**Hand-over note: visit to a hire and bank-maintenance contractor**

They mow dam faces, motorway banks and orchard strips, where a ride-on is unsafe and a strimmer too slow. They want a radio-controlled crawler mower, with the operator standing well clear. With their sister depots and our dealers I expect 500 a year.

What it has to do:
- Cut 550 mm wide, at any height from 30 to 180 mm, set from the transmitter.
- Work on 45 degree banks, up, down and across, at every cutting height.
- Travel at 2.5 km/h or more on the level.
- Press on soft dam faces with no more than 10 kPa on average.
- Stay within 1,100 mm long, 1,050 wide and 650 high with the cutter in any position. Gates set the width, low branches the height and their trailer the length.
- Weigh no more than 170 kg, for the trailer's ramps.
- Have 24 V electrics rated at 1,000 W, which their workshop can test and charge.
- Work four hours without waiting for a charger.
- On a stop command or a lost signal, bring the cutter to rest within 3 s and hold the machine on the bank.
- Survive hidden stumps and stones. A strike may cost a cheap part, but not a dear one.
- Live with rain, wet grass and dust.

Works cost should stay under 2,400 euros, or the dealers lose it to imports.

The maker is an ordinary garden and farm machinery works. It has machining, sheet-metal, welding, painting and assembly shops, and buys from foundries, forges, plastics and rubber moulders, tube benders, gear cutters, electronics assemblers and the usual catalogue houses.

---

## What a 45 degree bank asks

I design for 135 kg. It may come out nearer 150 kg, so I size the drive for that. With a rolling resistance of 0.1, the climb asks 150 × 9.81 × (0.707 + 0.071) = 1,145 N.

Three more cases size the structure: the machine standing on two opposite track corners, its whole weight on one track, and 3 g bumps with the cutter hanging from its lift.

## Where the cutter goes

A cutter ahead of the tracks would make a narrow machine. But a 670 mm deck in front of 835 mm tracks is about 1.5 m long, against 1,100 allowed. So the deck hangs between the tracks, and the widths add up from the blade: 550 mm cut, 600 over the deck's skids, 620 over the side plates, then 12 mm of air and a 150 mm track on each side. That makes 944 mm.

The tracks bear over 635 mm. At the 170 kg limit, 100 mm tracks would press with 13 kPa; 150 mm tracks press with 8.8.

## What turns the blade, and what turns the tracks

The blade takes 13 N m at 3,000 rpm, or 4.1 kW. Even at half load, four hours need 8 kWh. A 12 V 20 Ah lead block holds 0.24 kWh and weighs 5.9 kg, so batteries alone would weigh 200 kg. It has to be a petrol engine.

An engine fixed to the chassis needs a separate blade spindle and a belt that follows the whole height range. I put the vertical-shaft engine on the deck instead, with the blade on its crankshaft, and lift both. A mechanical drive to the tracks would then have to follow the engine; a cable does so easily. So a belt under the deck turns a 28 V, 1,000 W generator, and two 24 V, 500 W gearmotors drive the tracks. Brushed motors and lead batteries serve the cost aim better than brushless motors and lithium.

## Track drive

The track's pitch line runs 95.5 mm from the sprocket's axis. The climb asks 1,145 × 0.0955 / 2 = 55 N m of each sprocket. A motor gives 1.6 N m at 26 A; times 40 in the gears and 0.9 for losses, that is over 57 N m, with 110 at peak. The margin is thin, though taken at 150 kg, and the rolling resistance is a guess; a long climb must show whether the motors stay cool or have to be larger. At 88 rpm the machine does 3.2 km/h.

The planetary head stands 58 mm out of the side plate, so the sprocket's centre is only 29 mm beyond its face. The 8 mm key bears 4,560 N on 3 × 37 mm, or 41 MPa, and 79 at peak. Spring-applied brakes are to hold the machine without power. On the bank that takes 1,040 × 0.0955 / 2 / 40 = 1.24 N m at each motor; their torque must still be specified.

Three plain wheels run between two rows of cones inside each track's loop. Each has two 6204 bearings on a fixed axle. Twice the peak track pull of 1,150 N, with weight and tension on top, puts about 3 kN on a wheel, or 1.5 kN on a bearing. The end axles sit in slots and are pushed outward by eye bolts to tension the track.

Wheels (3,000 a year) and sprockets (1,000) are sand castings, in cast iron and ductile iron, with drafted sides. Only working faces are machined.

## A chassis of folded plate

Two 5 mm side plates carry everything. A 3 mm front beam and a 4 mm rear angle join them, and folded 4 mm track frames are welded outside. With the whole weight on one track, 1,324 N acts 87 mm outside the plate. A rib and a web on each side share those 115 N m with the shelf's own weld.

At 500 a year, laser, press brake and welding jig need no dedicated press tools. The pieces are S235 and powder-coated.

## Lifting 50 kg and keeping it level

Deck, bumper, engine and generator weigh an estimated 50 kg. Four 150 mm crank arms hang them as a parallelogram, so the blade stays level. A cross tube joins the front cranks, and tie rods turn the rear pair in step. One actuator on each side has 80 mm of stroke, which turns the cranks through 80 degrees and moves the cut from 20 to 200 mm.

At the top the deck asks 50 × 9.81 × 0.142 = 70 N m. The actuators push on a 47 mm lever there, so each needs 740 N of its 1,500. A 3 g bump makes that 2.2 kN, which the self-locking screws must hold; the supplier has to confirm it. The 20 × 2.5 tube, of S355, then carries up to 105 N m of torque and 79 N m of bending between push arm and crank: 98 MPa in shear and 147 in bending, or 225 combined.

Pivots are bronze bushes on steel sleeves, which M10 bolts clamp.

## Deck, blade and stump

The deck is a 3 mm folded pan. Two 6 mm ribs and two stringers tie engine pad, lugs and skirts together. I estimate its first natural frequency near 70 Hz, against 50 Hz from the engine; this is to be tested. The skirts leave 6 mm beside the blade's tips, and their turned-out edges run 5 mm below it as skids.

The blade is 4 mm 42CrMo4, laser-cut, bent soft, then hardened and ground. Its middle is raised by 13 mm, so that washer and bolt head, 12.4 mm together, stay above the cut at rest. At speed the tips rise almost 4 mm and the head runs some 3 mm below them, so a lower head or washer is needed. Two soft 4 mm pins drive it and shear at about 230 N m, which I put at a third of what twists the crankshaft.

Rubber flaps close front and rear. They hang 63 mm below the lips, too short to reach the blade when folded in.

A bumper of 5 × 40 mm strip, bent to a U, runs 68 mm ahead of the deck and lifts with it. Without it the deck itself, 37 mm ahead of the tracks when it is down, would be the first to meet a leg. The bumper's lower edge is level with the spinning tips, so a boot that slips under it is under the blade too. That fails as the blade runs down and its tips sink 4 mm below the edge, so the edge must come lower. On the chassis, a bumper this low would dig in at the foot of a 45 degree bank. This one clears it with the cut at about 95 mm or more; for lower cuts the deck is lifted to that height there. Fully raised, it passes 16 mm below the front beam.

It is bolted to the skirts, as a stump may bend it. In the middle it gives way at about 820 N, which puts 820 × 0.133 = 109 N m on the cranks, half of what a 3 g bump does. Hits near its arms are to be tested, and so is how well tall grass stands up again behind it.

## Batteries and controls behind the engine

A box above the engine would pass 800 mm. So a steel box, 250 mm high, sits behind the chassis. It holds two 12 V blocks, motor driver, contactors, regulator and control board. The lid laps the walls and lies on foam at its ends. Two fans, one in and one out, move air through filters.

The stop button cuts one supply rail; on a lost signal the controller drops its relays. Either opens the drive contactor, lets the track brakes fall and releases a solenoid, so that a spring earths the ignition and brakes the flywheel. A broken wire to that solenoid also stops the engine.

Looms leave the front wall through keyed, sealed connectors. The two to the deck have length for the whole lift.

## Putting it together, and getting at it later

The chassis is welded and coated, then gets wheels and gearmotors. The deck is built up on the bench with bumper, engine, generator, belt and blade. Lift and box go on, the deck comes up from below, and four M10 bolts from the engine bay go into its tapped lugs. Tie rods and actuators are pinned, then the tracks are worked on and tensioned.

For service, the belt's pan comes off over the hub once the blade is off, and a screw at the generator tensions the belt. The lid can be laid down behind the box with its leads connected.

## Check against the brief

- **Cut 550 mm, 30 to 180 mm high:** met, with 20 to 200 mm at rest. At speed the crank straightens, and I expect the tips to run almost 4 mm higher.
- **45 degree banks:** missed uphill at high cuts, and at the foot of the bank at low ones. I estimate the centre of mass 246 mm up and 237 ahead of the rear idlers with the cut at 132 mm, which tips at atan(237/246) = 44 degrees. At 200 mm it tips at 41. Uphill, 45 degrees needs a cut of about 105 mm or less. Down and across it stands at every height, as even at 200 mm it tips only at about atan(396/272) = 56 degrees. The rear idlers must go further back. At 200 mm the centre lies 272 up and 239 ahead, so 33 mm would only balance the machine; the margin for bumps and starts has to be worked out, and a longer track is harder to steer. It also wraps less of the sprocket, so it must be checked that no tooth skips at peak pull. At the foot the bumper would dig in at cuts below about 95 mm, so the deck is lifted and a strip of grass there stays longer. That stays open: the bumper must be reshaped, or the buyer asked whether the strip will do. Grip, and the engine's oil supply at this tilt, are to be tested. Friction must reach tan(45) = 1, which rubber alone doesn't on wet grass, so spikes have to be tried; the engine's maker must allow the tilt, or another engine is needed.
- **2.5 km/h:** met while mowing, 3.2 on generator voltage. On the batteries it is 3.2 × 24 / 28 = 2.7, to be measured as they run down.
- **10 kPa:** met, 7.0 at 135 kg and 7.7 at 150.
- **Size:** met. Length is 1,042 mm over the bumper with the deck down, width 944, height 580 with the deck up.
- **170 kg:** met on the estimate of 135 to 150 kg; to be weighed.
- **24 V, 1,000 W:** met, with 2 × 500 W of motors on 2 × 12 V, and a voltmeter and charging socket in the lid.
- **Four hours without a charger:** to be tested. On the steepest climb the motors draw about 50 A and the generator gives 36, so at full speed the 20 Ah blocks would supply some 14 A, and long climbs would drain them. The controller must therefore slow the tracks there until the generator alone can feed them; the lead it needs from the shunt isn't in the model yet. The test must include the drives with the engine off, which drain the blocks too.
- **Stopping:** brakes and failsafe are provided, but whether the brakes hold is open. I expect the blade to stop in about 2 s; to be tested.
- **Stump strike:** to be tested, as the blade bolt's clamping friction adds to what the pins hold.
- **Rain and dust:** to be tested.
- **2,400 euros:** not costed; that must be done before release. Brushed motors, lead blocks, catalogue units and the lack of press tools serve it.

Three more weak spots. The deck swings about 80 mm forward on its way down, and its bumper ends 104 mm ahead of the tracks, so people must keep clear. There is no blade clutch: the blade turns whenever the engine runs. So the controller lets it run only while the transmitter calls for mowing, and drives to the bank and up the ramps on the batteries. And blade and generator at full load ask over 5 kW of a 4.5 kW engine, so thick grass on a steep climb has to be taken slowly. None of the three is settled: the first two need a risk assessment, the third test cuts or a larger engine.

The model that follows doesn't yet have the rear idlers further back, the lower head or washer under the blade, the bumper's lower edge brought down, or the controller's lead from the shunt; these must be worked out and made before release.

design.py (build123d, millimetres) builds the pieces and their assembly, and ends with product, the parts list, where each made piece names the folder of its shop programs. Its other words: bodies: what moves as one, the first standing still; joins: how the copies of a body hold; joints: a tree, each at 0 in the pose drawn; loops: pins that close a linkage; couples: gears, screws, belts and cables; rolls: how it runs on the floor; cables: drawn only; order: each copy with the way it comes from, and how far; show: about six seconds of the product at work; along: threaded on before the wire is fixed; yearly: how many are made in a year; spec: the ratings, loads, sizes and flows of such a product; drives: what moves each axis; tools: tool points with their payload. Part 1 of 4:

FILE: design.py
"""Radio-controlled crawler mower with a 550 mm cut. The front is toward -y; the machine's right side is at -x."""
from math import acos, atan2, cos, degrees, dist, hypot, pi, radians, sin, tan

from build123d import *


SIDES = (-1, 1)
X, Y, Z = Vector(1, 0, 0), Vector(0, 1, 0), Vector(0, 0, 1)
LIGHT, THIN, SHEET, PLATE, RAIL, THICK, HEAVY, STOUT = 1.5, 2, 3, 4, 5, 6, 8, 10  # gauges; mild steel is bent to an inside radius of one thickness
EDGE_BREAK = 0.3  # on large sheet pieces that a hand meets; small ones are tumbled
M4_HOLE, M5_HOLE, M6_HOLE, M8_HOLE, M10_HOLE, M10_CLOSE = 4.5, 5.5, 6.6, 9, 11, 10.5
HEX = {6: (10, 4), 8: (13, 5.3), 10: (16, 6.4)}  # ISO 4017: across flats, head
NUT = {4: (7, 3.2, 5), 6: (10, 5.2, 7), 8: (13, 6.8, 9.2), 10: (16, 8.4, 11.4)}  # ISO 4032 and 10511: across flats, plain, with insert
WASHER = {6: (6.4, 12, 1.6), 8: (8.4, 16, 1.6), 10: (10.5, 20, 2)}  # ISO 7089
THICK_WASHER, WELD_NUT = (10.5, 25, 4), (14, 6.5)  # DIN 7349 M10; DIN 929 M8
CLINCH = {4: (5.4, 7.9, 2), 5: (6.4, 8.7, 2), 6: (8.7, 11, 4)}  # self-clinching nuts: shank, body, height

# Chassis
HALF, FRONT, REAR, TOP = 310, -400, 320, 330
INSIDE = HALF - RAIL
BEAM_DEPTH, BEAM_FLANGE, FLANGE, FLANGE_END = 70, 25, 28, 135
BEAM_FACE_HOLES, BEAM_FACE_Z, BEAM_TOP_HOLES, BEAM_TOP_Y = (-230, -52, 52, 230), 312, (-155, 0, 155), -383
SPARE_HOLE = (-351, 295)
SIDE_KNEE_Y, SIDE_FOOT_Y = -270, -245
LEDGE, KNEE = 32, (70, 44)  # the rear member's leg under the box
RIB_Y, RIB_TOP, RIB_WIDTH, WEB_Y, WEB_WIDTH, WEB_KNEE, WEB_CAP = -228, 320, 7, 74, 60, 195, 50

# Running gear
TRACK_X, TRACK_WIDTH, TRACK_LINKS = 397, 150, 32
CARCASS, CORD, TREAD = 12, 7, 16  # CORD: from the inner face to the pitch line
CONE_X, CONE_BASE, CONE_TIP, CONE_HEIGHT = 25, 24, 12, 20
WHEEL_R, WHEEL_RIM, WHEEL_HUB_R, WHEEL_HUB = 72, 24, 32, 52
AXLE_Z = WHEEL_R + CARCASS + TREAD
FRONT_IDLER_Y, ROLLER_Y, REAR_IDLER_Y = -323, -18, 312
WHEEL_YS = (FRONT_IDLER_Y, ROLLER_Y, REAR_IDLER_Y)
CHEEK_GAP, CHEEK_R, CHEEK_NOSES = 72, 32, (-340, 314)
SHELF_Z, SHELF_ENDS = 148, (-315, 300)
WHEEL_SLOT, ROLLER_SLOT, IDLER_SLOT_ENDS = 40, 146, (-212, 178)
AXLE_SLOTS = ((-338, -273), (268, 322))
TENSION_LUG_YS, TENSION_LUG = (-224, 199), (28, 44)
EYE_SPACER, EYE_WIDTH, EYE_D, EYE_BOLT = 8, 12, 20, 150  # DIN 444 M10
EYE_OFFSET = EYE_SPACER + EYE_WIDTH / 2
BEARING_BORE, BEARING_OD, BEARING_WIDTH, BEARING_RACE = 20, 47, 14, 28.6  # 6204
BEARING_SEAT, AXLE_SEAT = BEARING_OD - 0.02, BEARING_BORE - 0.014  # N7 in the turning wheel, g6 on the fixed axle
BEARING_GAP, AXLE_COLLAR, AXLE_TAP = 14, 25, 22
CIRCLIP, CIRCLIP_GROOVE, CIRCLIP_GROOVE_D = 1.75, 1.85, 49.5  # DIN 472, 47 mm
CIRCLIP_Z = BEARING_GAP / 2 + BEARING_WIDTH
SPROCKET_Y, SPROCKET_Z, SPROCKET_R, SPROCKET_TEETH = 202, 280, 88.5, 10
SPROCKET_RING, SPROCKET_SPOKE, SPROCKET_HUB, TOOTH = (66, 80, 20), (22, 12), (48, 50), (22, 18, 60)
DRAFT, CAST_FILLET = 3, 2
OUTPUT_D, OUTPUT_KEY, OUTPUT_KEYWAY_TO = 25, (8, 7, 45), 15.8  # DIN 6885 on the gearmotors, over the hub's whole length
KEY_DEPTH = {6: 3.5, 8: 4}  # DIN 6885, in the shaft
END_PLATE_D = 36

# Gearmotors, from the inner face of the side plate
MOTOR_OFFSET, MOTOR_R, SHIELD_R, MOTOR_CAN, SHIELD, MOTOR_FLANGE = 68, 52, 55, 71, 11, 10
GEAR_R, GEAR_DEPTH, GEAR_TAP, GEAR_PCD = 61, 18, 16, 104  # the flat case of the 2:1 spur stage
PILOT_D, PILOT_LENGTH, OUTPUT_COLLAR = 80, 63, 30  # the two-stage 20:1 planetary head, size 80, which stands out through the side plate
BRAKE_R, BRAKE_LENGTH = 36, 26
MOTOR_END = GEAR_DEPTH + MOTOR_FLANGE + MOTOR_CAN + SHIELD
GEAR_HOLES = [(GEAR_PCD / 2 * cos(radians(a)), GEAR_PCD / 2 * sin(radians(a))) for a in (45, 135, 225, 315)]
SPROCKET_SEAT = TRACK_X - INSIDE - SPROCKET_HUB[1] / 2

# Lift: a parallelogram of four cranks, whose angles count from upright toward the front
PIVOT_YS, PIVOT_Z = (-320, -15), 308
TUBE_ARM, TUBE_ANGLE, TUBE_D, TUBE_WALL, TUBE_LENGTH = 127, 22, 20, 2.5, 632
PUSH_ARM, PUSH_ANGLE, TIE_ARM, TIE_ANGLE = 62, 15, 87, 3
DECK_ARM, DECK_DROOP = 150, 8
HUB_R, TUBE_BOSS_R, DECK_BOSS_R, TIE_BOSS_R = 17, 16.5, 16, 12
BUSH_BORE, BUSH_OD, BUSH_FLANGE, BUSH_PRESS, END_PLAY = 18, 22, (28, 2), 0.05, 0.5
PIVOT_PAD = (100, 24, 12)  # length, and reach below and above the pivot
SLEEVE, PIVOT_SPACER = THICK + BUSH_FLANGE[1] + 2 * END_PLAY, 34
PAD_X = INSIDE - HEAVY
CRANK_X = PAD_X - PIVOT_SPACER - END_PLAY - BUSH_FLANGE[1] - THICK / 2
PIN_D, PIN_HOLE, PIN_HEAD, PIN_TIP, CLIP_GROOVE = 7.95, 8.4, (12, 3), 3, (6, 0.75)  # DIN 6799 6
CLEVIS, CLEVIS_SLOT, CLEVIS_THROAT, CLEVIS_LENGTH = 16, 8, 32, 48  # DIN 71752 G8 x 32
TIE_D, TIE_ENGAGED, TIE_THREAD = 8, 12, 25
TIE_LENGTH = PIVOT_YS[1] - PIVOT_YS[0] - 2 * (CLEVIS_LENGTH - TIE_ENGAGED)
ACTUATOR_X, ACTUATOR_FOOT, ACTUATOR_FORK, ROD_D = 293, (-100, 360), 14.2, 20
ACTUATOR_CLOSED, STROKE, ACTUATOR_EYE = 181, 80, 8.2  # between its limit switches the cut runs from 20 to 200 mm
ACTUATOR_GEARS, ACTUATOR_TUBE, ACTUATOR_NOSE, ACTUATOR_MOTOR, ACTUATOR_OFFSET = (12, 37), 145, 155, 119, 46
PUSH_ARM_X = ACTUATOR_X + ROD_D / 2 + 1 + THICK / 2
ROD_SPACER = ACTUATOR_X - ROD_D / 2 - CRANK_X - THICK / 2 - END_PLAY
PIN_GRIPS = {"clevis": CLEVIS + 0.3, "foot": ACTUATOR_FORK + 2 * PLATE + 0.8, "rod": PUSH_ARM_X - CRANK_X + THICK + 0.8}

# Deck
DECK_HALF, DECK_FRONT, DECK_REAR, DECK_Z, SKIRT, LIP = 284, -372, 298, 220, 93, 40
SKID, CORNER_GAP = 16, 0.3  # the skirts' edges are turned out
DECK_LUG_X = CRANK_X + THICK / 2 + END_PLAY + STOUT / 2
# A ladder of two ribs and two stringers ties engine pad, lugs and skirts together
RIB_AHEAD, DECK_RIB, DECK_RIB_LOW, DECK_RIB_KNEES, STRINGER_X, STRINGER = 11.5, 40, 20, (170, 235), 123, 30
FLAP_WIDTH, FLAP_ABOVE, FLAP_BELOW, FLAP_THICK, SLIT = 560, 16, 85, 4, 4  # folded back about the lip's edge, a flap stays clear of the blade
FLAP_BOLTS, FLAP_PITCH, FLAP_BOLT_DROP, STRIP = 11, 51, 18, (540, 28)
FLAP_XS = [(k - FLAP_BOLTS // 2) * FLAP_PITCH for k in range(FLAP_BOLTS)]
BUMPER_FRONT, BUMPER_END, BUMPER_DROP, BUMPER_DEPTH, BUMPER_BOLT_YS = -450, -310, 64, 40, (-354, -324)  # its lower edge lies 4 mm above the cut, where the tips run at speed
ENGINE_Y, ENGINE_PCD, ENGINE_PILOT, PAD_D = -40, 203, 60, 270  # three-bolt foot of a vertical-shaft mower engine
ENGINE_Z = DECK_Z + THICK
ENGINE_HOLES = [(ENGINE_PCD / 2 * cos(radians(a)), ENGINE_PCD / 2 * sin(radians(a))) for a in (90, 210, 330)]
CRANK_D, CRANK_KEY, CRANK_KEYWAY_TO = 25, (8, 7, 50), 15.8  # DIN 6885
SHAFT_D, KEY, KEYWAY_TO = 20, (6, 6, 20), 12.8  # DIN 6885 on the generator
STARTER_AT, LOOM_INLET, BRAKE_SOLENOID = (112, 52), (112, 114, 100), (75, 122, 120)  # from the middle of the engine's foot
CUT, BLADE_WIDTH, BLADE_EDGE, BLADE_BEVEL, BLADE_Z = 550, 60, 130, 25, 132
BLADE_CRANK, BLADE_RAMP, BLADE_BEND = 13, (45, 85), 10  # raised only until the fixing lies above the cut, as spinning pulls a crank straight
WING_ENDS, WING_ROOT, WING, WING_ANGLE = (185, 264), 34, 26, 28  # turned up behind each edge, to lift the grass
WING_RELIEF, WING_FILLET = 7, 6  # the trailing edge runs into each wing by a round relief
BLADE_SEAT_Z = BLADE_Z + BLADE_CRANK
# The drive pins shear at about 230 N m when the blade strikes, a third of what twists the crankshaft
DRIVE_PIN_X, DRIVE_PIN, BLADE_HUB_D, BLADE_FLANGE, BLADE_WASHER_D = 25, (4, 12), 40, (64, 25), 60
DRIVE_PIN_SEAT = DRIVE_PIN[0] - 0.03
PULLEY_TOP, PULLEY_LENGTH, PULLEY_RIM, PULLEY_BOSS = DECK_Z - 8, 24, 16, 40
ENGINE_PULLEY, GENERATOR_PULLEY, BELT_CENTRES = 100, 71, 265  # pitch diameters for an SPZ 800 belt
V_WIDTH, V_ABOVE, V_BELT, V_DEPTH = 9.7, 2, 8, 11  # ISO 4183 SPZ
V_ANGLES = {ENGINE_PULLEY: 38, GENERATOR_PULLEY: 34}  # ISO 4183 SPZ: the narrower groove up to a pitch diameter of 80
PULLEY_Z = PULLEY_TOP - PULLEY_LENGTH
BLADE_HUB, CRANK_END = PULLEY_Z - BLADE_SEAT_Z - PLATE, PULLEY_TOP - BLADE_SEAT_Z - 1
GENERATOR_Y, GENERATOR_R, GENERATOR_HEIGHT, GENERATOR_PILOT, GENERATOR_PCD = ENGINE_Y + BELT_CENTRES, 65, 150, 50, 70
GENERATOR_Z, ROTOR, ROTOR_Z = DECK_Z + PLATE, (64, 60), 70
GENERATOR_INLET = (36, 0, GENERATOR_HEIGHT + 11)
GENERATOR_HOLES = [(GENERATOR_PCD / 2 * cos(radians(a)), GENERATOR_PCD / 2 * sin(radians(a))) for a in (45, 135, 225, 315)]
SLIDE_HOLES, SLIDE_TRAVEL = [(x, y) for x in (-84, 84) for y in (-44, 44)], (-14, 10)
SLIDE_HALF, SLIDE_FRONT, SLIDE_REAR, SLIDE_LIP, JACK_Z, JACK_SCREW = 100, -78, 66, 28, 18, 50
GUARD_HALF, GUARD_DEPTH, GUARD_ENDS, GUARD_TABS = 62, 47, (-104, 281), (-58, 150)
GUARD_HOLES = [(x, y) for x in (-78, 78) for y in (ENGINE_Y, 136)]
HOOD_HALF, HOOD_ENDS, HOOD_HEIGHT, HOOD_FOOT, HOOD_LIP = 108, (160, 300), 210, 26, 30
HOOD_HOLES = [(x, y) for x in (-123, 123) for y in (180, 275)]
THROTTLE, THROTTLE_HOLES = (238, 184), (-16, 16)  # y, and height above the deck

# Engine shroud: at each y the half width, the skirt's lower and upper edge, and the half width and height of the top
SHROUD = [(-208, 56, 194, 212, 44, 219), (-188, 88, 193, 215, 54, 233), (-152, 113, 193, 219, 62, 249), (-90, 130, 194, 228, 72, 263),
          (-20, 136, 196, 240, 84, 269), (30, 139, 194, 240, 88, 270), (100, 138, 192, 228, 84, 265), (142, 114, 190, 219, 66, 254), (168, 70, 190, 214, 44, 238)]
# Its crown: at each y the half width, underside and top
CROWN = [(-211, 40, 196, 221), (-185, 47, 206, 239), (-150, 54, 222, 254), (-90, 64, 236, 268), (-20, 74, 244, 275), (40, 78, 244, 276), (95, 66, 238, 270)]
# The shoulders over the tank, behind a step in the shroud: at each y the half width, and the skirt's lower and upper edge
SHOULDERS = [(28, 140, 186, 236), (44, 150, 184, 234), (100, 150, 184, 226), (140, 126, 186, 218), (160, 92, 188, 212)]
SHROUD_X = -9

# Rear box
BOX_FLOOR, BOX_TOP, BOX_RIDGE_Y, BOX_SHOULDER, BOX_HEEL_Y = 230, 480, 402, (512, 385), 498
BOX_HALF, BOX_HORN, BOX_LIP = HALF + 2, (240, 345), 27  # the ends straddle the chassis with room for paint and welding
LID_LEDGE, LID_SEAL, SEAL_SQUEEZED = 12, (10, 3), 2  # the lid lies on a foam strip at each end
BOX_BOLTS, BOX_BOLT_Z = (-250, -140, 140, 250), 308
LID_SCREWS, LID_SCREW_INSET = (-250, 0, 250), 17
FAN_AT, FAN, FAN_DEPTH, FAN_HOLES = (429, 346), 80, 25, 71.5
FILTER, FILTER_MAT = 10, 8
GRILLE_RINGS, GRILLE_SLOT = (12, 22, 32), 6
# Sealed connectors in the front wall: side, x and z, and panel thread
CONNECTORS = {"Motor": ((-1, 1), (280, 398), 22), "Generator": ((-1,), (280, 436), 22), "Engine": ((1,), (280, 436), 22), "Lift": ((-1, 1), (240, 417), 12)}
SOCKET_FLATS, SOCKET_DEPTH, ELBOW, ELBOW_REACH, STRAIGHT_PLUG = {22: 27, 12: 16}, 14, 26, 28, 36
DRAIN = (215, 482)
BATTERY, BATTERY_YS = (181, 77, 167), (369.5, 446.5)  # 12 V 20 Ah
STRAP_WIDTH, STRAP_FOOT, STRAP_SCREW_X, BATTERY_LIP = 50, 25, 110, 38
FOAM, FOAM_X, FOAM_Z, FOAM_SQUEEZED = (30, STRAP_WIDTH, 6), 70, 20, 4
STRAP_Y, STRAP_HALF, STRAP_HEIGHT = sum(BATTERY_YS) / 2, BATTERY[0] / 2 + FOAM_SQUEEZED + THIN, BATTERY[2] + FOAM_SQUEEZED
FLOOR_Z = BOX_FLOOR + THIN
BATTERY_Z = FLOOR_Z + LIGHT
# Units on the floor of the box: middle, turn, size of the body, half the distance of the two screws
UNITS = {"driver": ((-240, 422), 0, (78, 98, 36), 57), "contactor": ((-160, 450), 0, (40, 42, 56), 28), "fuses": ((-160, 384), 0, (72, 38, 24), 26),
         "solenoid": ((148, 450), 0, (40, 42, 56), 28), "shunt": ((137, 384), 0, (24, 38, 24), 26), "receiver": ((165, 384), 0, (26, 38, 15), 26),
         "regulator": ((245, 362), 90, (44, 70, 30), 43)}
BOARD_AT, BOARD, BOARD_THICK, BOARD_INSET, STANDOFF = (239, 438), (120, 92), 2, 5, 20
BOARD_HOLES = [(a * (BOARD[0] / 2 - BOARD_INSET), b * (BOARD[1] / 2 - BOARD_INSET)) for a in SIDES for b in SIDES]
# Plugs on the control board
PLUGS = {"supply": (-42, 36), "stop": (-23, 36), "contactor": (-6.5, 36), "starter": (6.5, 36), "engine": (22, 36), "right fan": (35, 36), "left fan": (44.5, 36),
         "receiver": (-37, -38), "driver": (-14, -38), "meter": (4, -37), "right lift": (26, -37), "left lift": (40, -37)}
PANEL_DOWN, PANEL_HOLE, METER_X, METER_DOWN, METER = 92, 22.4, -60, 62, (45, 26)
PANEL_XS = STOP_X, SWITCH_X, SOCKET_X, ANTENNA_X = 140, -215, 225, 270


def leaning(length, angle):
    return -length * sin(radians(angle)), length * cos(radians(angle))


def from_pivot(k, arm):
    return PIVOT_YS[k] + arm[0], PIVOT_Z + arm[1]


def lift_angle(length):
    """How far the cranks turn from where they stand when the actuators are this long."""
    back, up = ACTUATOR_FOOT[0] - PIVOT_YS[0], ACTUATOR_FOOT[1] - PIVOT_Z
    base = hypot(back, up)
    return degrees(acos((base ** 2 + PUSH_ARM ** 2 - length ** 2) / (2 * base * PUSH_ARM)) - atan2(back, up)) - PUSH_ANGLE


TUBE_AT, PUSH_AT, TIE_AT = leaning(TUBE_ARM, TUBE_ANGLE), leaning(PUSH_ARM, PUSH_ANGLE), leaning(TIE_ARM, TIE_ANGLE)
DECK_PIN_AT = leaning(DECK_ARM, -90 - DECK_DROOP)
DECK_RIB_YS = [from_pivot(k, DECK_PIN_AT)[0] - RIB_AHEAD for k in (0, 1)]
ROD_EYE = from_pivot(0, PUSH_AT)
ACTUATOR_LENGTH = dist(ACTUATOR_FOOT, ROD_EYE)
ACTUATOR_TILT = degrees(atan2(ACTUATOR_FOOT[1] - ROD_EYE[1], ACTUATOR_FOOT[0] - ROD_EYE[0]))
TRACK_WHEELS = [(SPROCKET_Y, SPROCKET_Z, SPROCKET_R), (FRONT_IDLER_Y, AXLE_Z, WHEEL_R), (REAR_IDLER_Y, AXLE_Z, WHEEL_R)]
BACK_WAY = (Vector(0, *BOX_SHOULDER) - Vector(0, BOX_HEEL_Y, BOX_FLOOR)).normalized()
BACK = Plane((0, BOX_HEEL_Y, BOX_FLOOR), x_dir=-X, z_dir=-X.cross(BACK_WAY))
PANEL_WAY = (Vector(0, *BOX_SHOULDER) - Vector(0, BOX_RIDGE_Y, BOX_TOP)).normalized()
PANEL = Plane((0, BOX_RIDGE_Y, BOX_TOP), x_dir=X, z_dir=X.cross(PANEL_WAY))
LOW = (Align.CENTER, Align.CENTER, Align.MIN)
HIGH = (Align.CENTER, Align.CENTER, Align.MAX)


# Sketches that several pieces use

def outline(corners):
    """A face through corners (u, v), or (u, v, radius) where one is rounded."""
    spots, ends, edges = [Vector(c[0], c[1]) for c in corners], [], []
    for k, (corner, spot) in enumerate(zip(corners, spots)):
        if len(corner) < 3:
            ends.append((spot, spot))
            continue
        back, on = (spots[k - 1] - spot).normalized(), (spots[(k + 1) % len(spots)] - spot).normalized()
        reach = corner[2] / tan(acos(back.dot(on)) / 2)
        ends.append((spot + back * reach, spot + on * reach))
        edges.append(Edge.make_tangent_arc(ends[-1][0], -back, ends[-1][1]))
    edges += [Edge.make_line(a[1], b[0]) for a, b in zip(ends, ends[1:] + ends[:1]) if (a[1] - b[0]).length > 1e-6]
    face = Face(Wire(edges))
    return face if face.normal_at().Z > 0 else -face


def folded(line, t, radius=None):
    """The section of a folded sheet, which lies on the left of the line."""
    spots, r = [Vector(p) for p in line], radius or t
    lefts = [Z.cross((b - a).normalized()) for a, b in zip(spots, spots[1:])]
    near, far = [line[0]], [tuple(spots[0] + lefts[0] * t)[:2]]
    for spot, a, b in zip(spots[1:], lefts, lefts[1:]):
        inner = spot + (a + b) * (t / (1 + a.dot(b)))
        radii = (r + t, r) if a.cross(b).Z > 0 else (r, r + t)
        near.append((spot.X, spot.Y, radii[0]))
        far.append((inner.X, inner.Y, radii[1]))
    return outline([*near, line[-1], tuple(spots[-1] + lefts[-1] * t)[:2], *far[::-1]])


def edges_broken(sheet, edge, holes=False):
    """A flat or folded sheet with its outline, and its holes if they stay open, chamfered on both faces; with no edge, as it leaves the laser."""
    if not edge:
        return sheet
    with BuildPart() as piece:
        add(sheet)
        walls = piece.faces().sort_by(SortBy.AREA)
        skin, rim = list(walls[-2:]), []
        for face in skin:
            for side in (face if holes else face.outer_wire()).edges():
                other = next(f for f in walls if f != face and side in f.edges())
                if other.normal_at(side @ 0.5).dot(face.normal_at(side @ 0.5)) < 0.99:
                    rim.append(side)
                elif other not in skin:
                    skin.append(other)
        chamfer(rim, edge)
    return piece.part


def wrap_angles(wheels):
    """Where a band that runs anticlockwise round wheels (u, v, radius) comes onto each, and where it leaves it."""
    leaves = [atan2(b[1] - a[1], b[0] - a[0]) - acos((a[2] - b[2]) / dist(a[:2], b[:2])) for a, b in zip(wheels, wheels[1:] + wheels[:1])]
    return [(leaves[k - 1], leaves[k - 1] + (leaves[k] - leaves[k - 1]) % (2 * pi)) for k in range(len(wheels))]


def band(wheels, grow=0):
    """The arcs and straights of that band, in order."""
    arcs = [Edge.make_three_point_arc(*[(u + (r + grow) * cos(a), v + (r + grow) * sin(a)) for a in (on, (on + off) / 2, off)])
            for (u, v, r), (on, off) in zip(wheels, wrap_angles(wheels))]
    return [edge for a, b in zip(arcs, arcs[1:] + arcs[:1]) for edge in (a, Edge.make_line(a @ 1, b @ 0))]


def hull(wheels, grow=0):
    return Face(Wire(band(wheels, grow)))


def turned(profile):
    """A piece of revolution about z through (radius, z)."""
    with BuildPart() as piece:
        with BuildSketch(Plane.XZ):
            add(outline(profile))
        revolve(axis=Axis.Z)
    return piece.part


def ring_profile(bore, outside, length, edge=0.3):
    a, b = bore / 2, outside / 2
    return [(a + edge, 0), (b - edge, 0), (b, edge), (b, length - edge), (b - edge, length), (a + edge, length), (a, length - edge), (a, edge)]


# Chassis

def make_left_side_plate(edge=EDGE_BREAK):
    under, foot = TOP - 2 * RAIL, SHELF_Z - PLATE
    with BuildPart() as plate:
        with BuildSketch(Plane.YZ.offset(-RAIL)):
            add(outline([(FRONT, under), (FRONT, TOP - BEAM_DEPTH), (SIDE_KNEE_Y, TOP - BEAM_DEPTH, 25), (SIDE_FOOT_Y, foot), (SHELF_ENDS[1], foot),
                         (REAR + LEDGE, BOX_FLOOR - 20, 10), (REAR + LEDGE, BOX_FLOOR), (REAR, BOX_FLOOR), (REAR, TOP), (FLANGE_END + RAIL, TOP, 2),
                         (FLANGE_END + RAIL, under - RAIL, 2.4), (FLANGE_END, under - RAIL, 2.4), (FLANGE_END, under)]))
            with Locations(*[(y, PIVOT_Z) for y in PIVOT_YS]):
                Circle(M10_CLOSE / 2, mode=Mode.SUBTRACT)
            with Locations(SPARE_HOLE):
                Circle(M10_HOLE / 2, mode=Mode.SUBTRACT)
            with Locations((SPROCKET_Y, SPROCKET_Z)):
                Circle(PILOT_D / 2 + 0.25, mode=Mode.SUBTRACT)
                with Locations(*GEAR_HOLES):
                    Circle(M8_HOLE / 2, mode=Mode.SUBTRACT)
        extrude(amount=RAIL)
        with BuildSketch(Plane.XZ.offset(-FRONT)):
            add(folded([(0, under - 1), (0, TOP), (-FLANGE, TOP)], RAIL))
        extrude(amount=FRONT - FLANGE_END)
    return edges_broken(plate.part, edge)


def make_right_side_plate(edge=EDGE_BREAK):
    return mirror(make_left_side_plate(edge), Plane.YZ)


def make_front_beam(edge=EDGE_BREAK):
    reach, under = HALF - FLANGE, -2 * SHEET
    ear = [(reach, under), (reach, under - SHEET, 1.4), (reach + SHEET, under - SHEET, 1.4), (reach + SHEET, -RAIL), (INSIDE, -RAIL, RAIL), (INSIDE, -BEAM_DEPTH)]
    with BuildPart() as beam:
        with BuildSketch(Plane.XZ):
            add(outline([*ear, *[(-c[0], *c[1:]) for c in ear[::-1]]]))
            with Locations(*[(x, BEAM_FACE_Z - TOP) for x in BEAM_FACE_HOLES]):
                Circle(M6_HOLE / 2, mode=Mode.SUBTRACT)
        extrude(amount=-SHEET)
        with BuildSketch(Plane.YZ):
            add(folded([(BEAM_FLANGE, 0), (0, 0), (0, under - 1)], SHEET))
        extrude(amount=reach, both=True)
        with Locations(*[(x, BEAM_TOP_Y - FRONT) for x in BEAM_TOP_HOLES]):
            Hole(M6_HOLE / 2, depth=SHEET)
    return edges_broken(beam.part, edge, holes=True)


def make_rear_member(edge=EDGE_BREAK):
    with BuildPart() as member:
        with BuildSketch(Plane.YZ):
            add(folded([(-PLATE, TOP - BOX_FLOOR), (-PLATE, -PLATE), (LEDGE, -PLATE)], PLATE))
        extrude(amount=INSIDE, both=True)
        with Locations(Plane.XZ), Locations(*[(x, BOX_BOLT_Z - BOX_FLOOR) for x in BOX_BOLTS]):
            Hole(M8_HOLE / 2)
    return edges_broken(member.part, edge)


def make_knee():
    with BuildPart() as knee:
        with BuildSketch(Plane.XZ):
            add(outline([(0, 0), (-KNEE[0], 0), (-KNEE[0], -5, 3), (-8, -KNEE[1], 3), (0, -KNEE[1])]))
        extrude(amount=PLATE / 2, both=True)
    return knee.part


def make_pivot_pad():  # spreads the pivot's overhung load
    length, below, above = PIVOT_PAD
    with BuildPart() as pad:
        with BuildSketch(Plane.YZ):
            with Locations((0, (above - below) / 2)):
                RectangleRounded(length, above + below, 6)
            Circle(M10_CLOSE / 2, mode=Mode.SUBTRACT)
            with Locations((SPARE_HOLE[0] - PIVOT_YS[0], SPARE_HOLE[1] - PIVOT_Z)):
                Circle(M10_HOLE / 2, mode=Mode.SUBTRACT)
        extrude(amount=HEAVY / 2, both=True)
    return pad.part


def cheek(top):
    """The side of a track frame, with the hole and the two slots for the axles."""
    (front, rear), (start, end) = CHEEK_NOSES, SHELF_ENDS
    with BuildSketch() as side:
        with Locations(((front + rear) / 2, 0)):
            SlotCenterToCenter(rear - front, 2 * CHEEK_R)
        add(outline([(start, 0), (end, 0), (end, top), (start, top)]))
        for a, b in AXLE_SLOTS:
            with Locations(((a + b) / 2, 0)):
                SlotCenterToCenter(b - a, M10_HOLE, mode=Mode.SUBTRACT)
        with Locations((ROLLER_Y, 0)):
            Circle(M10_HOLE / 2, mode=Mode.SUBTRACT)
    return side.sketch


def make_left_track_frame():
    outer, top = CHEEK_GAP / 2 + PLATE, SHELF_Z - AXLE_Z
    with BuildPart() as frame:
        with BuildSketch(Plane.XZ.offset(-SHELF_ENDS[0])):
            add(folded([(outer, CHEEK_R), (outer, top), (HALF - TRACK_X, top)], PLATE))
        extrude(amount=SHELF_ENDS[0] - SHELF_ENDS[1])
        with BuildSketch(Plane.YZ.offset(outer)):
            add(cheek(top - 2 * PLATE))
        extrude(amount=-PLATE)
        with BuildSketch(Plane.XY.offset(top)):
            with Locations((0, IDLER_SLOT_ENDS[0] - ROLLER_SLOT / 2), (0, ROLLER_Y), (0, IDLER_SLOT_ENDS[1] + ROLLER_SLOT / 2)):
                SlotOverall(ROLLER_SLOT, WHEEL_SLOT, rotation=90)
        extrude(amount=-PLATE, mode=Mode.SUBTRACT)
    return frame.part


def make_right_track_frame():
    return mirror(make_left_track_frame(), Plane.YZ)


def make_inner_cheek():
    with BuildPart() as plate:
        with BuildSketch(Plane.YZ):
            add(cheek(SHELF_Z - PLATE - AXLE_Z))
        extrude(amount=PLATE / 2, both=True)
    return plate.part


def make_rib():
    with BuildPart() as rib:
        with BuildSketch(Plane.XZ):
            add(outline([(0, 0), (42, 0), (42, 8, 4), (RIB_WIDTH, 42, 10), (RIB_WIDTH, RIB_TOP - SHELF_Z, 3), (0, RIB_TOP - SHELF_Z)]))
        extrude(amount=PLATE / 2, both=True)
    return rib.part


def make_web():
    knee = WEB_KNEE - SHELF_Z
    with BuildPart() as web:
        with BuildSketch(Plane.XZ):
            add(outline([(0, 0), (WEB_WIDTH, 0), (WEB_WIDTH, knee, 5), (RIB_WIDTH, knee + WEB_WIDTH, 3), (0, knee + WEB_WIDTH)]))
        extrude(amount=PLATE / 2, both=True)
    return web.part


def make_web_cap():
    with BuildPart() as cap:
        with BuildSketch():
            RectangleRounded(WEB_WIDTH, WEB_CAP, 2)
        extrude(amount=-PLATE)
    return cap.part


def make_tension_lug():
    out, half = TENSION_LUG[0], TENSION_LUG[1] / 2
    with BuildPart() as lug:
        with BuildSketch(Plane.XZ):
            add(outline([(0, -half), (out, 8 - half, 8), (out, half - 8, 8), (0, half)]))
            with Locations((EYE_OFFSET, 0)):
                Circle(M10_HOLE / 2, mode=Mode.SUBTRACT)
        extrude(amount=THICK / 2, both=True)
    return lug.part


def make_actuator_lug():
    drop = TOP - ACTUATOR_FOOT[1]
    with BuildPart() as lug:
        with BuildSketch(Plane.YZ):
            add(outline([(-10, drop), (48, drop), (48, drop + 4), (-10, 21, 10)]))
            Circle(PIN_HOLE / 2, mode=Mode.SUBTRACT)
        extrude(amount=PLATE / 2, both=True)
    return lug.part


# Running gear

def wheel_casting(stock=0):
    """Rim, web and hub, with stock on tread, hub and bore; drafted from the middle plane."""
    rim, hub, lean = WHEEL_RIM / 2, WHEEL_HUB / 2 + stock, tan(radians(DRAFT)) * (stock > 0)
    half = [(WHEEL_R + stock, rim, 1.5), (WHEEL_R - 6, rim, 2), (WHEEL_R - 9, 4, 4), (WHEEL_HUB_R + 2, 7, 5), (WHEEL_HUB_R, hub), (BEARING_SEAT / 2 - stock, hub)]
    crests = ([(WHEEL_R + stock + rim * lean, 0)], [(BEARING_SEAT / 2 - stock - hub * lean, 0)]) if stock else ([], [])
    return turned([*crests[0], *half, *crests[1], *[(c[0], -c[1], *c[2:]) for c in half[::-1]]])


def make_wheel():
    with BuildPart() as wheel:
        add(wheel_casting())
        with Locations(*[(0, 0, s * (CIRCLIP_Z + CIRCLIP_GROOVE / 2)) for s in SIDES]):
            Cylinder(CIRCLIP_GROOVE_D / 2, CIRCLIP_GROOVE, mode=Mode.SUBTRACT)
        mouth = [e for e in wheel.edges().filter_by(GeomType.CIRCLE) if abs(e.radius - BEARING_SEAT / 2) < 0.01 and e.arc_center.Z > WHEEL_HUB / 2 - 0.01]
        chamfer(mouth, 1)
    return wheel.part


AXLE_END = [(AXLE_SEAT / 2 - 1, CHEEK_GAP / 2 - 0.2), (AXLE_SEAT / 2, CHEEK_GAP / 2 - 1.2), (AXLE_SEAT / 2, BEARING_GAP / 2), (AXLE_COLLAR / 2, BEARING_GAP / 2)]


def make_axle():
    end = AXLE_END[0][1]
    with BuildPart() as axle:
        with BuildSketch(Plane.XZ):
            add(outline([(0, end), *AXLE_END, *[(r, -z) for r, z in AXLE_END[::-1]], (0, -end)]))
        revolve(axis=Axis.Z)
        with Locations(*[Plane((0, 0, s * end), z_dir=Z * s) for s in SIDES]):
            Cylinder(5, AXLE_TAP, align=HIGH, mode=Mode.SUBTRACT)
            Cylinder(8.5 / 2, AXLE_TAP + 5, align=HIGH, mode=Mode.SUBTRACT)
    return axle.part


EYE_SPACER_PROFILE = ring_profile(M10_CLOSE, 25, EYE_SPACER, 0.5)


def make_eye_spacer():
    return turned(EYE_SPACER_PROFILE)


def sprocket_casting(stock=0):
    (inner, outer, ring), (spoke, web), (hub_d, hub) = SPROCKET_RING, SPROCKET_SPOKE, SPROCKET_HUB
    lean = tan(radians(DRAFT))
    with BuildPart() as casting:
        with BuildSketch(Plane.XZ):
            add(outline([(inner, 0), (outer, 0), (outer - ring / 2 * lean, ring / 2, 2), (inner + ring / 2 * lean, ring / 2, 2)]))
            add(outline([(0, 0), (hub_d / 2, 0), (hub_d / 2 - (hub / 2 + stock) * lean, hub / 2 + stock), (0, hub / 2 + stock)]))
        revolve(axis=Axis.Z)
        with BuildSketch():
            Circle(inner + 4)
            Circle(inner - 3, mode=Mode.SUBTRACT)
            Rectangle(2 * inner, spoke)
            Rectangle(spoke, 2 * inner)
            fillet([v for v in vertices() if hypot(v.X, v.Y) < spoke], 28)
            fillet([v for v in vertices() if abs(hypot(v.X, v.Y) - inner + 3) < 0.01 and min(abs(v.X), abs(v.Y)) > 1], 9)
        extrude(amount=web / 2, taper=DRAFT)
        fillet([e for e in edges(Select.NEW) if (e @ 0.5).Z > 1], CAST_FILLET)
        with BuildSketch():
            with PolarLocations(SPROCKET_R - 0.2 - TOOTH[1] / 2, SPROCKET_TEETH):
                SlotOverall(TOOTH[0], TOOTH[1], rotation=90)
        extrude(amount=TOOTH[2] / 2, taper=DRAFT / 2)
        fillet([e for e in edges(Select.NEW) if (e @ 0.5).Z > 1], CAST_FILLET)
        mirror(about=Plane.XY)
    return casting.part


def keyed_bore(d, key, to):
    with BuildSketch() as bore:
        Circle(d / 2)
        Rectangle(to, key[0], align=(Align.MIN, Align.CENTER))
    return bore.sketch


def make_sprocket():
    with BuildPart() as sprocket:
        add(sprocket_casting())
        extrude(keyed_bore(OUTPUT_D, OUTPUT_KEY, OUTPUT_KEYWAY_TO), SPROCKET_HUB[1], both=True, mode=Mode.SUBTRACT)
        with Locations(*[Plane((0, 0, s * SPROCKET_HUB[1] / 2), z_dir=Z * s) for s in SIDES]):
            Cone(OUTPUT_D / 2 - 1, OUTPUT_D / 2 + 0.5, 1.5, align=HIGH, mode=Mode.SUBTRACT)
    return sprocket.part


def clamp_disc(d, hole):
    """Thick enough to span a hub's bore under the full pull of its bolt."""
    with BuildPart() as disc:
        with BuildSketch():
            Circle(d / 2)
            Circle(hole / 2, mode=Mode.SUBTRACT)
        extrude(amount=THICK)
    return disc.part


def make_end_plate():
    return clamp_disc(END_PLATE_D, M8_HOLE)


def track_spots(phase):
    """A plane at each pitch of the track's inner face, z outward and y along it."""
    edges, spots = band(TRACK_WHEELS, CORD), []
    pitch = sum(e.length for e in edges) / TRACK_LINKS
    for k in range(TRACK_LINKS):
        run, n = (k + phase) * pitch, 0
        while run > edges[n].length:
            run, n = run - edges[n].length, n + 1
        spot, way = edges[n] @ (run / edges[n].length), edges[n] % (run / edges[n].length)
        out = Vector(0, way.Y, -way.X)
        spots.append(Plane(Vector(0, spot.X, spot.Y) - out * CORD, x_dir=-X, z_dir=out))
    return spots


def make_track():
    sunk, bar = 3, [(-35, -17), (-10, -17), (-7, -2), (7, -2), (10, -17), (35, -17), (35, 2), (25, 2), (19, 19), (-19, 19), (-25, 2), (-35, 2)]
    crest = [(-32, -12), (-14, -12), (-10.5, 3), (10.5, 3), (14, -12), (32, -12), (32, -3), (21, -3), (15, 14), (-15, 14), (-21, -3), (-32, -3)]
    with BuildPart() as block:
        for corners, z in ((bar, CARCASS - sunk), (crest, CARCASS + TREAD)):
            with BuildSketch(Plane.XY.offset(z)):
                add(outline(corners))
        loft(ruled=True)
    with BuildPart() as track:
        with BuildSketch(Plane.YZ):
            add(hull(TRACK_WHEELS, CARCASS))
            add(hull(TRACK_WHEELS), mode=Mode.SUBTRACT)
        extrude(amount=TRACK_WIDTH / 2, both=True)
        with BuildSketch(Plane.YZ):
            add(hull(TRACK_WHEELS, CARCASS + 1))
            add(hull(TRACK_WHEELS, CARCASS - 1), mode=Mode.SUBTRACT)
        extrude(amount=1, both=True, mode=Mode.SUBTRACT)
        with Locations(*[spot.location * Pos(s * (TRACK_WIDTH / 4 + 1.5), 0) for s, phase in ((-1, 0), (1, 0.5)) for spot in track_spots(phase)]):
            add(block.part)
        with Locations(*[spot.location * Pos(s * CONE_X, 0, 0.5) for s in SIDES for spot in track_spots(0)]):
            Cone(CONE_TIP / 2, CONE_BASE / 2, CONE_HEIGHT + 0.5, align=HIGH)
        with Locations(*[spot.location * Pos(s * (TRACK_WIDTH / 2 - 16), e * 4) for s in SIDES for e in SIDES for spot in track_spots(0.5)]):
            Box(36, 2.5, 2, mode=Mode.SUBTRACT)
        split(bisect_by=Plane.XY)
    return track.part


def make_gear_case():
    with BuildPart() as case:
        with BuildSketch():
            add(hull([(0, 0, GEAR_R), (0, MOTOR_OFFSET, SHIELD_R)]))
        extrude(amount=-GEAR_DEPTH)
        with Locations((0, MOTOR_OFFSET, -GEAR_DEPTH)):
            Cylinder(SHIELD_R, MOTOR_FLANGE, align=HIGH)
        Cylinder(PILOT_D / 2, PILOT_LENGTH, align=LOW)
        chamfer(faces().sort_by(Axis.Z)[-1].edges(), 2)
        Cylinder(24, PILOT_LENGTH + 2, align=LOW)
        with Locations((0, 0, 10)):
            Cylinder(OUTPUT_COLLAR / 2 + 0.05, PILOT_LENGTH, align=LOW, mode=Mode.SUBTRACT)
        with Locations((0, MOTOR_OFFSET)), PolarLocations(SHIELD_R - 9, 3, 20, 140, endpoint=True):  # the motor's screws, in counterbores
            Cylinder(4.5, 2, align=HIGH, mode=Mode.SUBTRACT)
        with Locations(*GEAR_HOLES):
            Cylinder(4, GEAR_TAP, align=HIGH, mode=Mode.SUBTRACT)
    return case.part


def make_drive_motor():
    with BuildPart() as can:
        with Locations((0, MOTOR_OFFSET, -GEAR_DEPTH - MOTOR_FLANGE)):
            Cylinder(MOTOR_R, MOTOR_CAN, align=HIGH)
    return can.part


def make_motor_shield():
    with BuildPart() as shield:
        with Locations((0, MOTOR_OFFSET, SHIELD - MOTOR_END)):
            Cylinder(SHIELD_R, SHIELD, align=HIGH)
        fillet(faces().sort_by(Axis.Z)[0].edges(), 3)
        with Locations((0, MOTOR_OFFSET, -MOTOR_END)), PolarLocations(45, 4, 45):
            Cylinder(4, 3, align=HIGH)
    return shield.part


def make_motor_brake():
    with BuildPart() as brake:
        with Locations((0, MOTOR_OFFSET, -MOTOR_END)):
            Cylinder(BRAKE_R, BRAKE_LENGTH, align=HIGH)
        fillet(faces().sort_by(Axis.Z)[0].edges(), 4)
    return brake.part


def key_floor(d, key):
    return d / 2 - KEY_DEPTH[key[0]]


def keyed_shaft(collar, seat, d, key, tap):
    """A unit's shaft: a collar below z = 0, a keyed seat above it, and a tapped end."""
    with BuildPart() as shaft:
        Cylinder(collar[0] / 2, collar[1], align=HIGH)
        Cylinder(d / 2 - 0.01, seat, align=LOW)
        chamfer(faces().sort_by(Axis.Z)[-1].edges(), 0.5)
        with BuildSketch(Plane.YZ.offset(key_floor(d, key))):
            with Locations((0, seat / 2)):
                SlotOverall(key[2], key[0], rotation=90)
        extrude(amount=key[1], mode=Mode.SUBTRACT)
        with Locations((0, 0, seat)):
            Cylinder(tap[0] / 2, tap[1], align=HIGH, mode=Mode.SUBTRACT)
    return shaft.part


def make_output_shaft():
    return keyed_shaft((OUTPUT_COLLAR, SPROCKET_SEAT - 10.5), SPROCKET_HUB[1] - 1, OUTPUT_D, OUTPUT_KEY, (8, 20))


# Lift

def crank_outline(with_tube):
    upper = [(0, 0, HUB_R), (*TIE_AT, TIE_BOSS_R), (*TUBE_AT, TUBE_BOSS_R)] if with_tube else [(0, 0, HUB_R), (*TIE_AT, TIE_BOSS_R)]
    with BuildSketch() as crank:
        add(hull(upper))
        add(hull([(0, 0, HUB_R), (*DECK_PIN_AT, DECK_BOSS_R)]))
        fillet(vertices().sort_by_distance((HUB_R, HUB_R, 0))[0], 12)
        with Locations((0, 0), DECK_PIN_AT):
            Circle(BUSH_OD / 2, mode=Mode.SUBTRACT)
        with Locations(TIE_AT):
            Circle(PIN_HOLE / 2, mode=Mode.SUBTRACT)
    return crank.sketch


def make_front_crank():
    with BuildPart() as crank:
        with BuildSketch(Plane.YZ):
            add(crank_outline(True))
            with Locations(TUBE_AT):
                Circle(TUBE_D / 2 + 0.15, mode=Mode.SUBTRACT)
            with Locations(PUSH_AT):
                Circle(PIN_HOLE / 2, mode=Mode.SUBTRACT)
        extrude(amount=THICK / 2, both=True)
    return crank.part


def make_rear_crank():
    with BuildPart() as crank:
        with BuildSketch(Plane.YZ):
            add(crank_outline(False))
        extrude(amount=THICK / 2, both=True)
    return crank.part


def make_push_arm():
    with BuildPart() as arm:
        with BuildSketch(Plane.YZ):
            add(hull([(*PUSH_AT, TIE_BOSS_R), (*TUBE_AT, TUBE_BOSS_R)]))
            with Locations(TUBE_AT):
                Circle(TUBE_D / 2 + 0.15, mode=Mode.SUBTRACT)
            with Locations(PUSH_AT):
                Circle(PIN_HOLE / 2, mode=Mode.SUBTRACT)
        extrude(amount=THICK / 2, both=True)
    return arm.part


def make_cross_tube():
    with BuildPart() as tube:
        with BuildSketch(Plane.YZ):
            Circle(TUBE_D / 2)
            Circle(TUBE_D / 2 - TUBE_WALL, mode=Mode.SUBTRACT)
        extrude(amount=TUBE_LENGTH / 2, both=True)
    return tube.part


def make_tube_plug():
    bore = TUBE_D / 2 - TUBE_WALL + 0.02
    return turned([(0, -12), (bore - 1, -12), (bore, -11), (bore, 0), (TUBE_D / 2, 0), (TUBE_D / 2, 2.5, 2), (0, 3)])


BUSH_PROFILE = [(BUSH_BORE / 2, -BUSH_FLANGE[1]), (BUSH_FLANGE[0] / 2, -BUSH_FLANGE[1]), (BUSH_FLANGE[0] / 2, 0), ((BUSH_OD + BUSH_PRESS) / 2, 0),
                ((BUSH_OD + BUSH_PRESS) / 2, THICK - 0.8), ((BUSH_OD + BUSH_PRESS) / 2 - 0.3, THICK), (BUSH_BORE / 2 + 0.3, THICK), (BUSH_BORE / 2, THICK - 0.3)]
SLEEVE_PROFILE = ring_profile(M10_CLOSE, BUSH_BORE - 0.15, SLEEVE)
PIVOT_SPACER_PROFILE = ring_profile(M10_CLOSE, BUSH_FLANGE[0], PIVOT_SPACER, 0.5)
ROD_SPACER_PROFILE = ring_profile(PIN_HOLE, 14, ROD_SPACER)
TIE_END = [(TIE_D / 2 - 1, TIE_LENGTH / 2), (TIE_D / 2, TIE_LENGTH / 2 - 1)]


def make_bush():
    return turned(BUSH_PROFILE)


def make_sleeve():
    return turned(SLEEVE_PROFILE)


def make_pivot_spacer():
    return turned(PIVOT_SPACER_PROFILE)


def make_rod_spacer():
    return turned(ROD_SPACER_PROFILE)


def make_tie_rod():
    return turned([(0, TIE_LENGTH / 2), *TIE_END, *[(r, -z) for r, z in TIE_END[::-1]], (0, -TIE_LENGTH / 2)])


def pin_profile(grip):
    tip = grip + CLIP_GROOVE[1] + PIN_TIP
    return [(PIN_D / 2 - 0.8, tip), (PIN_D / 2, tip - 0.8), (PIN_D / 2, 0), (PIN_HEAD[0] / 2, 0), (PIN_HEAD[0] / 2, -PIN_HEAD[1])]


def headed_pin(grip):
    profile = pin_profile(grip)
    with BuildPart() as pin:
        with BuildSketch(Plane.XZ):
            add(outline([(0, profile[0][1]), *profile, (0, -PIN_HEAD[1])]))
            with Locations((CLIP_GROOVE[0] / 2, grip)):
                Rectangle(PIN_D, CLIP_GROOVE[1], align=Align.MIN, mode=Mode.SUBTRACT)
        revolve(axis=Axis.Z)
    return pin.part


def make_clevis_pin():
    return headed_pin(PIN_GRIPS["clevis"])


def make_foot_pin():
    return headed_pin(PIN_GRIPS["foot"])


def make_rod_pin():
    return headed_pin(PIN_GRIPS["rod"])


def make_clevis():
    with BuildPart() as clevis:
        with BuildSketch(Plane.YZ):
            add(outline([(-CLEVIS / 2, -10, 6), (CLEVIS / 2, -10, 6), (CLEVIS / 2, CLEVIS_THROAT + 6, 3), (-CLEVIS / 2, CLEVIS_THROAT + 6, 3)]))
            Circle(4, mode=Mode.SUBTRACT)
        extrude(amount=CLEVIS / 2, both=True)
        Cylinder(7, CLEVIS_LENGTH, align=LOW)
        with Locations((0, 0, CLEVIS_THROAT)):
            Box(CLEVIS_SLOT, CLEVIS, 2 * CLEVIS_THROAT, align=HIGH, mode=Mode.SUBTRACT)
        with Locations(Plane.YZ):
            Hole(4)
        Cylinder(TIE_D / 2, CLEVIS_LENGTH, align=LOW, mode=Mode.SUBTRACT)
    return clevis.part


def actuator_studs():
    """The two bolts that draw the motor's can and cap onto the gear housing."""
    with BuildPart() as studs:
        with Locations(Plane.XZ.offset(ACTUATOR_MOTOR)), Locations(*[(s * 14, ACTUATOR_OFFSET) for s in SIDES]):
            Cylinder(1.5, ACTUATOR_MOTOR - ACTUATOR_GEARS[1] + 2, align=HIGH)
            Cylinder(2.75, 1.5, align=LOW)
    return studs.part

def make_actuator_housing():
    with BuildPart() as housing:
        with BuildSketch(Plane.YZ):
            add(outline([(9, -9, 8.9), (9, 9, 8.9), (-ACTUATOR_GEARS[0], 9), (-ACTUATOR_GEARS[0], -9)]))
            Circle(ACTUATOR_EYE / 2, mode=Mode.SUBTRACT)
        extrude(amount=ACTUATOR_FORK / 2 - 0.4, both=True)
        with BuildSketch(Plane.XZ.offset(ACTUATOR_GEARS[0])):
            add(hull([(0, 0, 20), (0, ACTUATOR_OFFSET, 20)]))
        gears = extrude(amount=ACTUATOR_GEARS[1] - ACTUATOR_GEARS[0])
        fillet(gears.faces().sort_by(Axis.Y)[-1].outer_wire().edges(), 3)
        with BuildSketch(Plane.XZ.offset(ACTUATOR_GEARS[1])):
            add(outline([(-17, -19, 4), (17, -19, 4), (17, 18, 15), (-17, 18, 15)]))
            Circle(ROD_D / 2 + 0.1, mode=Mode.SUBTRACT)
        extrude(amount=ACTUATOR_TUBE - ACTUATOR_GEARS[1])
        with Locations(Plane.XZ.offset(ACTUATOR_GEARS[1])), Locations(*[(s * 15, ACTUATOR_OFFSET / 2 - 2) for s in SIDES]):  # bosses of the housing's screws
            Cylinder(4.5, 12, align=LOW)
            Cylinder(2.75, 14, align=LOW)
        add(actuator_studs())
        add(make_actuator_nose(), mode=Mode.SUBTRACT)
    return housing.part


def make_actuator_motor():
    with BuildPart() as motor:
        with Locations(Plane.XZ.offset(ACTUATOR_GEARS[1])), Locations((0, ACTUATOR_OFFSET)):
            Cylinder(19, ACTUATOR_MOTOR - ACTUATOR_GEARS[1] - 6, align=LOW)
        add(actuator_studs(), mode=Mode.SUBTRACT)
    return motor.part


def make_actuator_motor_cap():
    with BuildPart() as cap:
        with Locations(Plane.XZ.offset(ACTUATOR_MOTOR)), Locations((0, ACTUATOR_OFFSET)):
            Cylinder(19.5, 6, align=HIGH)
            fillet(faces().sort_by(Axis.Y)[0].edges(), 2)
            Cylinder(6, 3, align=LOW)
        add(actuator_studs(), mode=Mode.SUBTRACT)
    return cap.part


def make_actuator_nose():
    bore, length = ROD_D / 2 + 0.05, ACTUATOR_NOSE - ACTUATOR_TUBE
    with BuildPart() as nose:
        with Locations(Plane.XZ.offset(ACTUATOR_TUBE)):
            add(turned([(bore, -10), (14, -10), (14, -7), (12.5, -7), (12.5, 0), (17, 0), (17, length, 3), (bore, length)]))
    return nose.part


def make_actuator_rod():
    with BuildPart() as rod:
        with Locations(Plane.XZ.offset(10)):
            Cylinder(ROD_D / 2, 150, align=HIGH)
        chamfer(faces().sort_by(Axis.Y)[0].edges(), 1.5)
        with Locations(Plane.YZ):
            Hole(ACTUATOR_EYE / 2)
    return rod.part


# Deck

def make_deck(edge=EDGE_BREAK):
    inset, skid = 2 * SHEET + 1, [(DECK_HALF + SKID, SHEET - SKIRT), (DECK_HALF, SHEET - SKIRT)]
    with BuildPart() as deck:
        with BuildSketch(Plane.XZ.offset(-DECK_FRONT)):
            add(folded([*skid, (DECK_HALF, 0), (-DECK_HALF, 0), *[(-x, z) for x, z in skid[::-1]]], SHEET))
        extrude(amount=DECK_FRONT - DECK_REAR)
        with Locations((0, DECK_FRONT), (0, DECK_REAR)):  # corner reliefs
            Box(3 * DECK_HALF, 2 * inset, inset, align=HIGH, mode=Mode.SUBTRACT)
        with BuildSketch(Plane.YZ):
            add(folded([(DECK_REAR, -LIP), (DECK_REAR, 0), (DECK_FRONT, 0), (DECK_FRONT, -LIP)], SHEET))
        extrude(amount=DECK_HALF - inset, both=True)
        with Locations((0, DECK_FRONT + SHEET / 2, -inset), (0, DECK_REAR - SHEET / 2, -inset)):  # the lips reach the skirts, and the corners are welded
            Box(2 * (DECK_HALF - SHEET - CORNER_GAP), SHEET, LIP - inset, align=HIGH)
        with Locations(Plane.XZ), Locations(*[(x, -FLAP_BOLT_DROP) for x in FLAP_XS]):
            Cylinder(M6_HOLE / 2, -4 * DECK_FRONT, mode=Mode.SUBTRACT)
        with Locations(Plane.YZ), Locations(*[(y, -BUMPER_DROP) for y in BUMPER_BOLT_YS]):
            Cylinder(M8_HOLE / 2, 3 * DECK_HALF, mode=Mode.SUBTRACT)
        with BuildSketch():
            with Locations((0, ENGINE_Y)):
                Circle(ENGINE_PILOT / 2 + 2)
                with Locations(*ENGINE_HOLES):
                    Circle(M8_HOLE / 2)
            with Locations((0, GENERATOR_Y + sum(SLIDE_TRAVEL) / 2)):
                SlotCenterToCenter(SLIDE_TRAVEL[1] - SLIDE_TRAVEL[0], GENERATOR_PCD + 16, rotation=90)
                with Locations(*SLIDE_HOLES):
                    SlotCenterToCenter(SLIDE_TRAVEL[1] - SLIDE_TRAVEL[0], M8_HOLE, rotation=90)
            with Locations(*GUARD_HOLES, *HOOD_HOLES):
                Circle(CLINCH[6][0] / 2)
        extrude(amount=-SHEET, mode=Mode.SUBTRACT)
    return edges_broken(deck.part, edge)


def make_engine_pad():
    with BuildPart() as pad:
        with BuildSketch():
            Circle(PAD_D / 2)
            Rectangle(2 * STRINGER_X, 2 * PAD_D, mode=Mode.INTERSECT)
            Circle(ENGINE_PILOT / 2 + 0.2, mode=Mode.SUBTRACT)
            with Locations(*ENGINE_HOLES):
                Circle(M8_HOLE / 2, mode=Mode.SUBTRACT)
            with Locations(*[(x, 0) for x, y in GUARD_HOLES if y == ENGINE_Y]):
                Circle(10, mode=Mode.SUBTRACT)
        extrude(amount=THICK)
    return pad.part


def make_deck_lug():  # it straddles its rib
    drop = DECK_Z - PIVOT_Z - DECK_PIN_AT[1]
    with BuildPart() as lug:
        with BuildSketch(Plane.YZ):
            add(outline([(-45, drop), (20, drop), (13, 14, 12), (-11, 14, 12), (-45, drop + 8, 5)]))
            with Locations((-RIB_AHEAD, drop)):
                Rectangle(THICK + 2, 2 * DECK_RIB_LOW, mode=Mode.SUBTRACT)
            Circle(10 / 2, mode=Mode.SUBTRACT)
        extrude(amount=STOUT / 2, both=True)
    return lug.part


def make_deck_rib():  # a yoke over the deck and down both skirts; the rear one takes the jack screw
    inner, outer, foot = DECK_HALF + CORNER_GAP, DECK_HALF + SKID - 1, SHEET - SKIRT
    half = [(inner, 0, 3), (inner, foot + 4), (inner + 4, foot), (outer, foot), (outer, DECK_RIB_LOW, 12), (DECK_RIB_KNEES[1], DECK_RIB_LOW, 30), (DECK_RIB_KNEES[0], DECK_RIB, 30)]
    with BuildPart() as rib:
        with BuildSketch(Plane.XZ):
            add(outline([*half, *[(-c[0], *c[1:]) for c in half[::-1]]]))
            with Locations((0, JACK_Z)):
                Circle(M8_HOLE / 2, mode=Mode.SUBTRACT)
        extrude(amount=THICK / 2, both=True)
    return rib.part


def make_stringer():  # its lower corners are cut off, to clear the ribs' welds and let water out
    half = (DECK_RIB_YS[1] - DECK_RIB_YS[0] - THICK) / 2
    with BuildPart() as stringer:
        with BuildSketch(Plane.YZ):
            add(outline([(8 - half, 0), (half - 8, 0), (half, 8), (half, STRINGER), (-half, STRINGER), (-half, 8)]))
        extrude(amount=THICK / 2, both=True)
    return stringer.part


def make_bumper(edge=EDGE_BREAK):  # bolted to the skirts, as a stump may bend it
    front = BUMPER_FRONT + RAIL
    with BuildPart() as bumper:
        with BuildSketch():
            add(folded([(DECK_HALF, BUMPER_END), (DECK_HALF, front), (-DECK_HALF, front), (-DECK_HALF, BUMPER_END)], RAIL))
        extrude(amount=BUMPER_DEPTH / 2, both=True)
        with Locations(Plane.YZ), Locations(*[(y, 0) for y in BUMPER_BOLT_YS]):
            Cylinder(M8_HOLE / 2, 3 * DECK_HALF, mode=Mode.SUBTRACT)
    return edges_broken(bumper.part, edge)


def flap_outline(flaps):
    """A rubber sheet that slits part into flaps below the clamp strip."""
    half, root = FLAP_WIDTH / 2, -STRIP[1] / 2 - 8
    pitch = (FLAP_BOLTS - 1) * FLAP_PITCH / flaps
    slits = [(k - flaps / 2) * pitch for k in range(1, flaps)]
    notch = [(-SLIT / 2, -FLAP_BELOW, 10), (-SLIT / 2, root, SLIT / 2), (SLIT / 2, root, SLIT / 2), (SLIT / 2, -FLAP_BELOW, 10)]
    return [(-half, -FLAP_BELOW, 10), *[(x + u, v, r) for x in slits for u, v, r in notch], (half, -FLAP_BELOW, 10), (half, FLAP_ABOVE, 3), (-half, FLAP_ABOVE, 3)]


def flap_sheet(flaps):
    with BuildPart() as sheet:
        with BuildSketch():
            add(outline(flap_outline(flaps)))
            with Locations(*[(x, 0) for x in FLAP_XS]):
                Circle(M6_HOLE / 2, mode=Mode.SUBTRACT)
        extrude(amount=FLAP_THICK)
    return sheet.part


FRONT_FLAPS, REAR_FLAPS = 5, 7


def make_front_flap():
    return flap_sheet(FRONT_FLAPS)


def make_rear_curtain():
    return flap_sheet(REAR_FLAPS)


def make_clamp_strip(edge=EDGE_BREAK):
    with BuildPart() as strip:
        with BuildSketch():
            RectangleRounded(*STRIP, 2)
            with Locations(*[(x, 0) for x in FLAP_XS]):
                Circle(M6_HOLE / 2, mode=Mode.SUBTRACT)
        extrude(amount=SHEET)
    return edges_broken(strip.part, edge)


# The leading edge of one end, which runs out toward the middle; the blade turns clockwise, seen from above.
CUTTING_EDGE = [(CUT / 2 - BLADE_EDGE - 30, -BLADE_WIDTH / 2 - 12), (CUT / 2 - BLADE_EDGE, -BLADE_WIDTH / 2), (CUT / 2 + 5, -BLADE_WIDTH / 2)]


def blade_blank():
    half, (low, high) = BLADE_WIDTH / 2, BLADE_RAMP[::-1]
    tip = round((CUT ** 2 / 4 - half ** 2) ** 0.5, 1)
    end = [(low + 10, -half), (tip, -half), (tip, 0), (WING_ENDS[1], WING_ROOT - 6), (WING_ENDS[1], WING_ROOT - 4), (WING_ENDS[0], WING_ROOT - 4),
           (WING_ENDS[0], half - WING_RELIEF, WING_FILLET), (low + 10, half)]
    wing = folded([(0, 0), (WING_ROOT, 0), (WING_ROOT + WING * cos(radians(WING_ANGLE)), WING * sin(radians(WING_ANGLE)))], PLATE, BLADE_BEND)
    with BuildPart() as arm:
        with BuildSketch():
            add(outline(end))
        extrude(amount=PLATE)
        with BuildSketch(Plane.YZ.offset(WING_ENDS[0])):
            add(wing)
        extrude(amount=WING_ENDS[1] - WING_ENDS[0])
    with BuildPart() as blade:
        with BuildSketch(Plane.XZ):
            add(folded([(-low - 10, 0), (-low, 0), (-high, BLADE_CRANK), (high, BLADE_CRANK), (low, 0), (low + 10, 0)], PLATE, BLADE_BEND))
        extrude(amount=half, both=True)
        with PolarLocations(0, 2):
            add(arm.part)
        Hole(CRANK_D / 2 + 0.15)
        with Locations(*[(s * DRIVE_PIN_X, 0) for s in SIDES]):
            Hole(DRIVE_PIN[0] / 2 + 0.2)
    return blade.part


def make_blade():
    bevel = extrude(outline([*CUTTING_EDGE, (CUTTING_EDGE[2][0], -BLADE_WIDTH), (CUTTING_EDGE[0][0], -BLADE_WIDTH)]), PLATE + 1, taper=BLADE_BEVEL - 90)
    with BuildPart() as blade:
        add(blade_blank())
        with PolarLocations(0, 2):
            add(bevel, mode=Mode.SUBTRACT)
    return blade.part
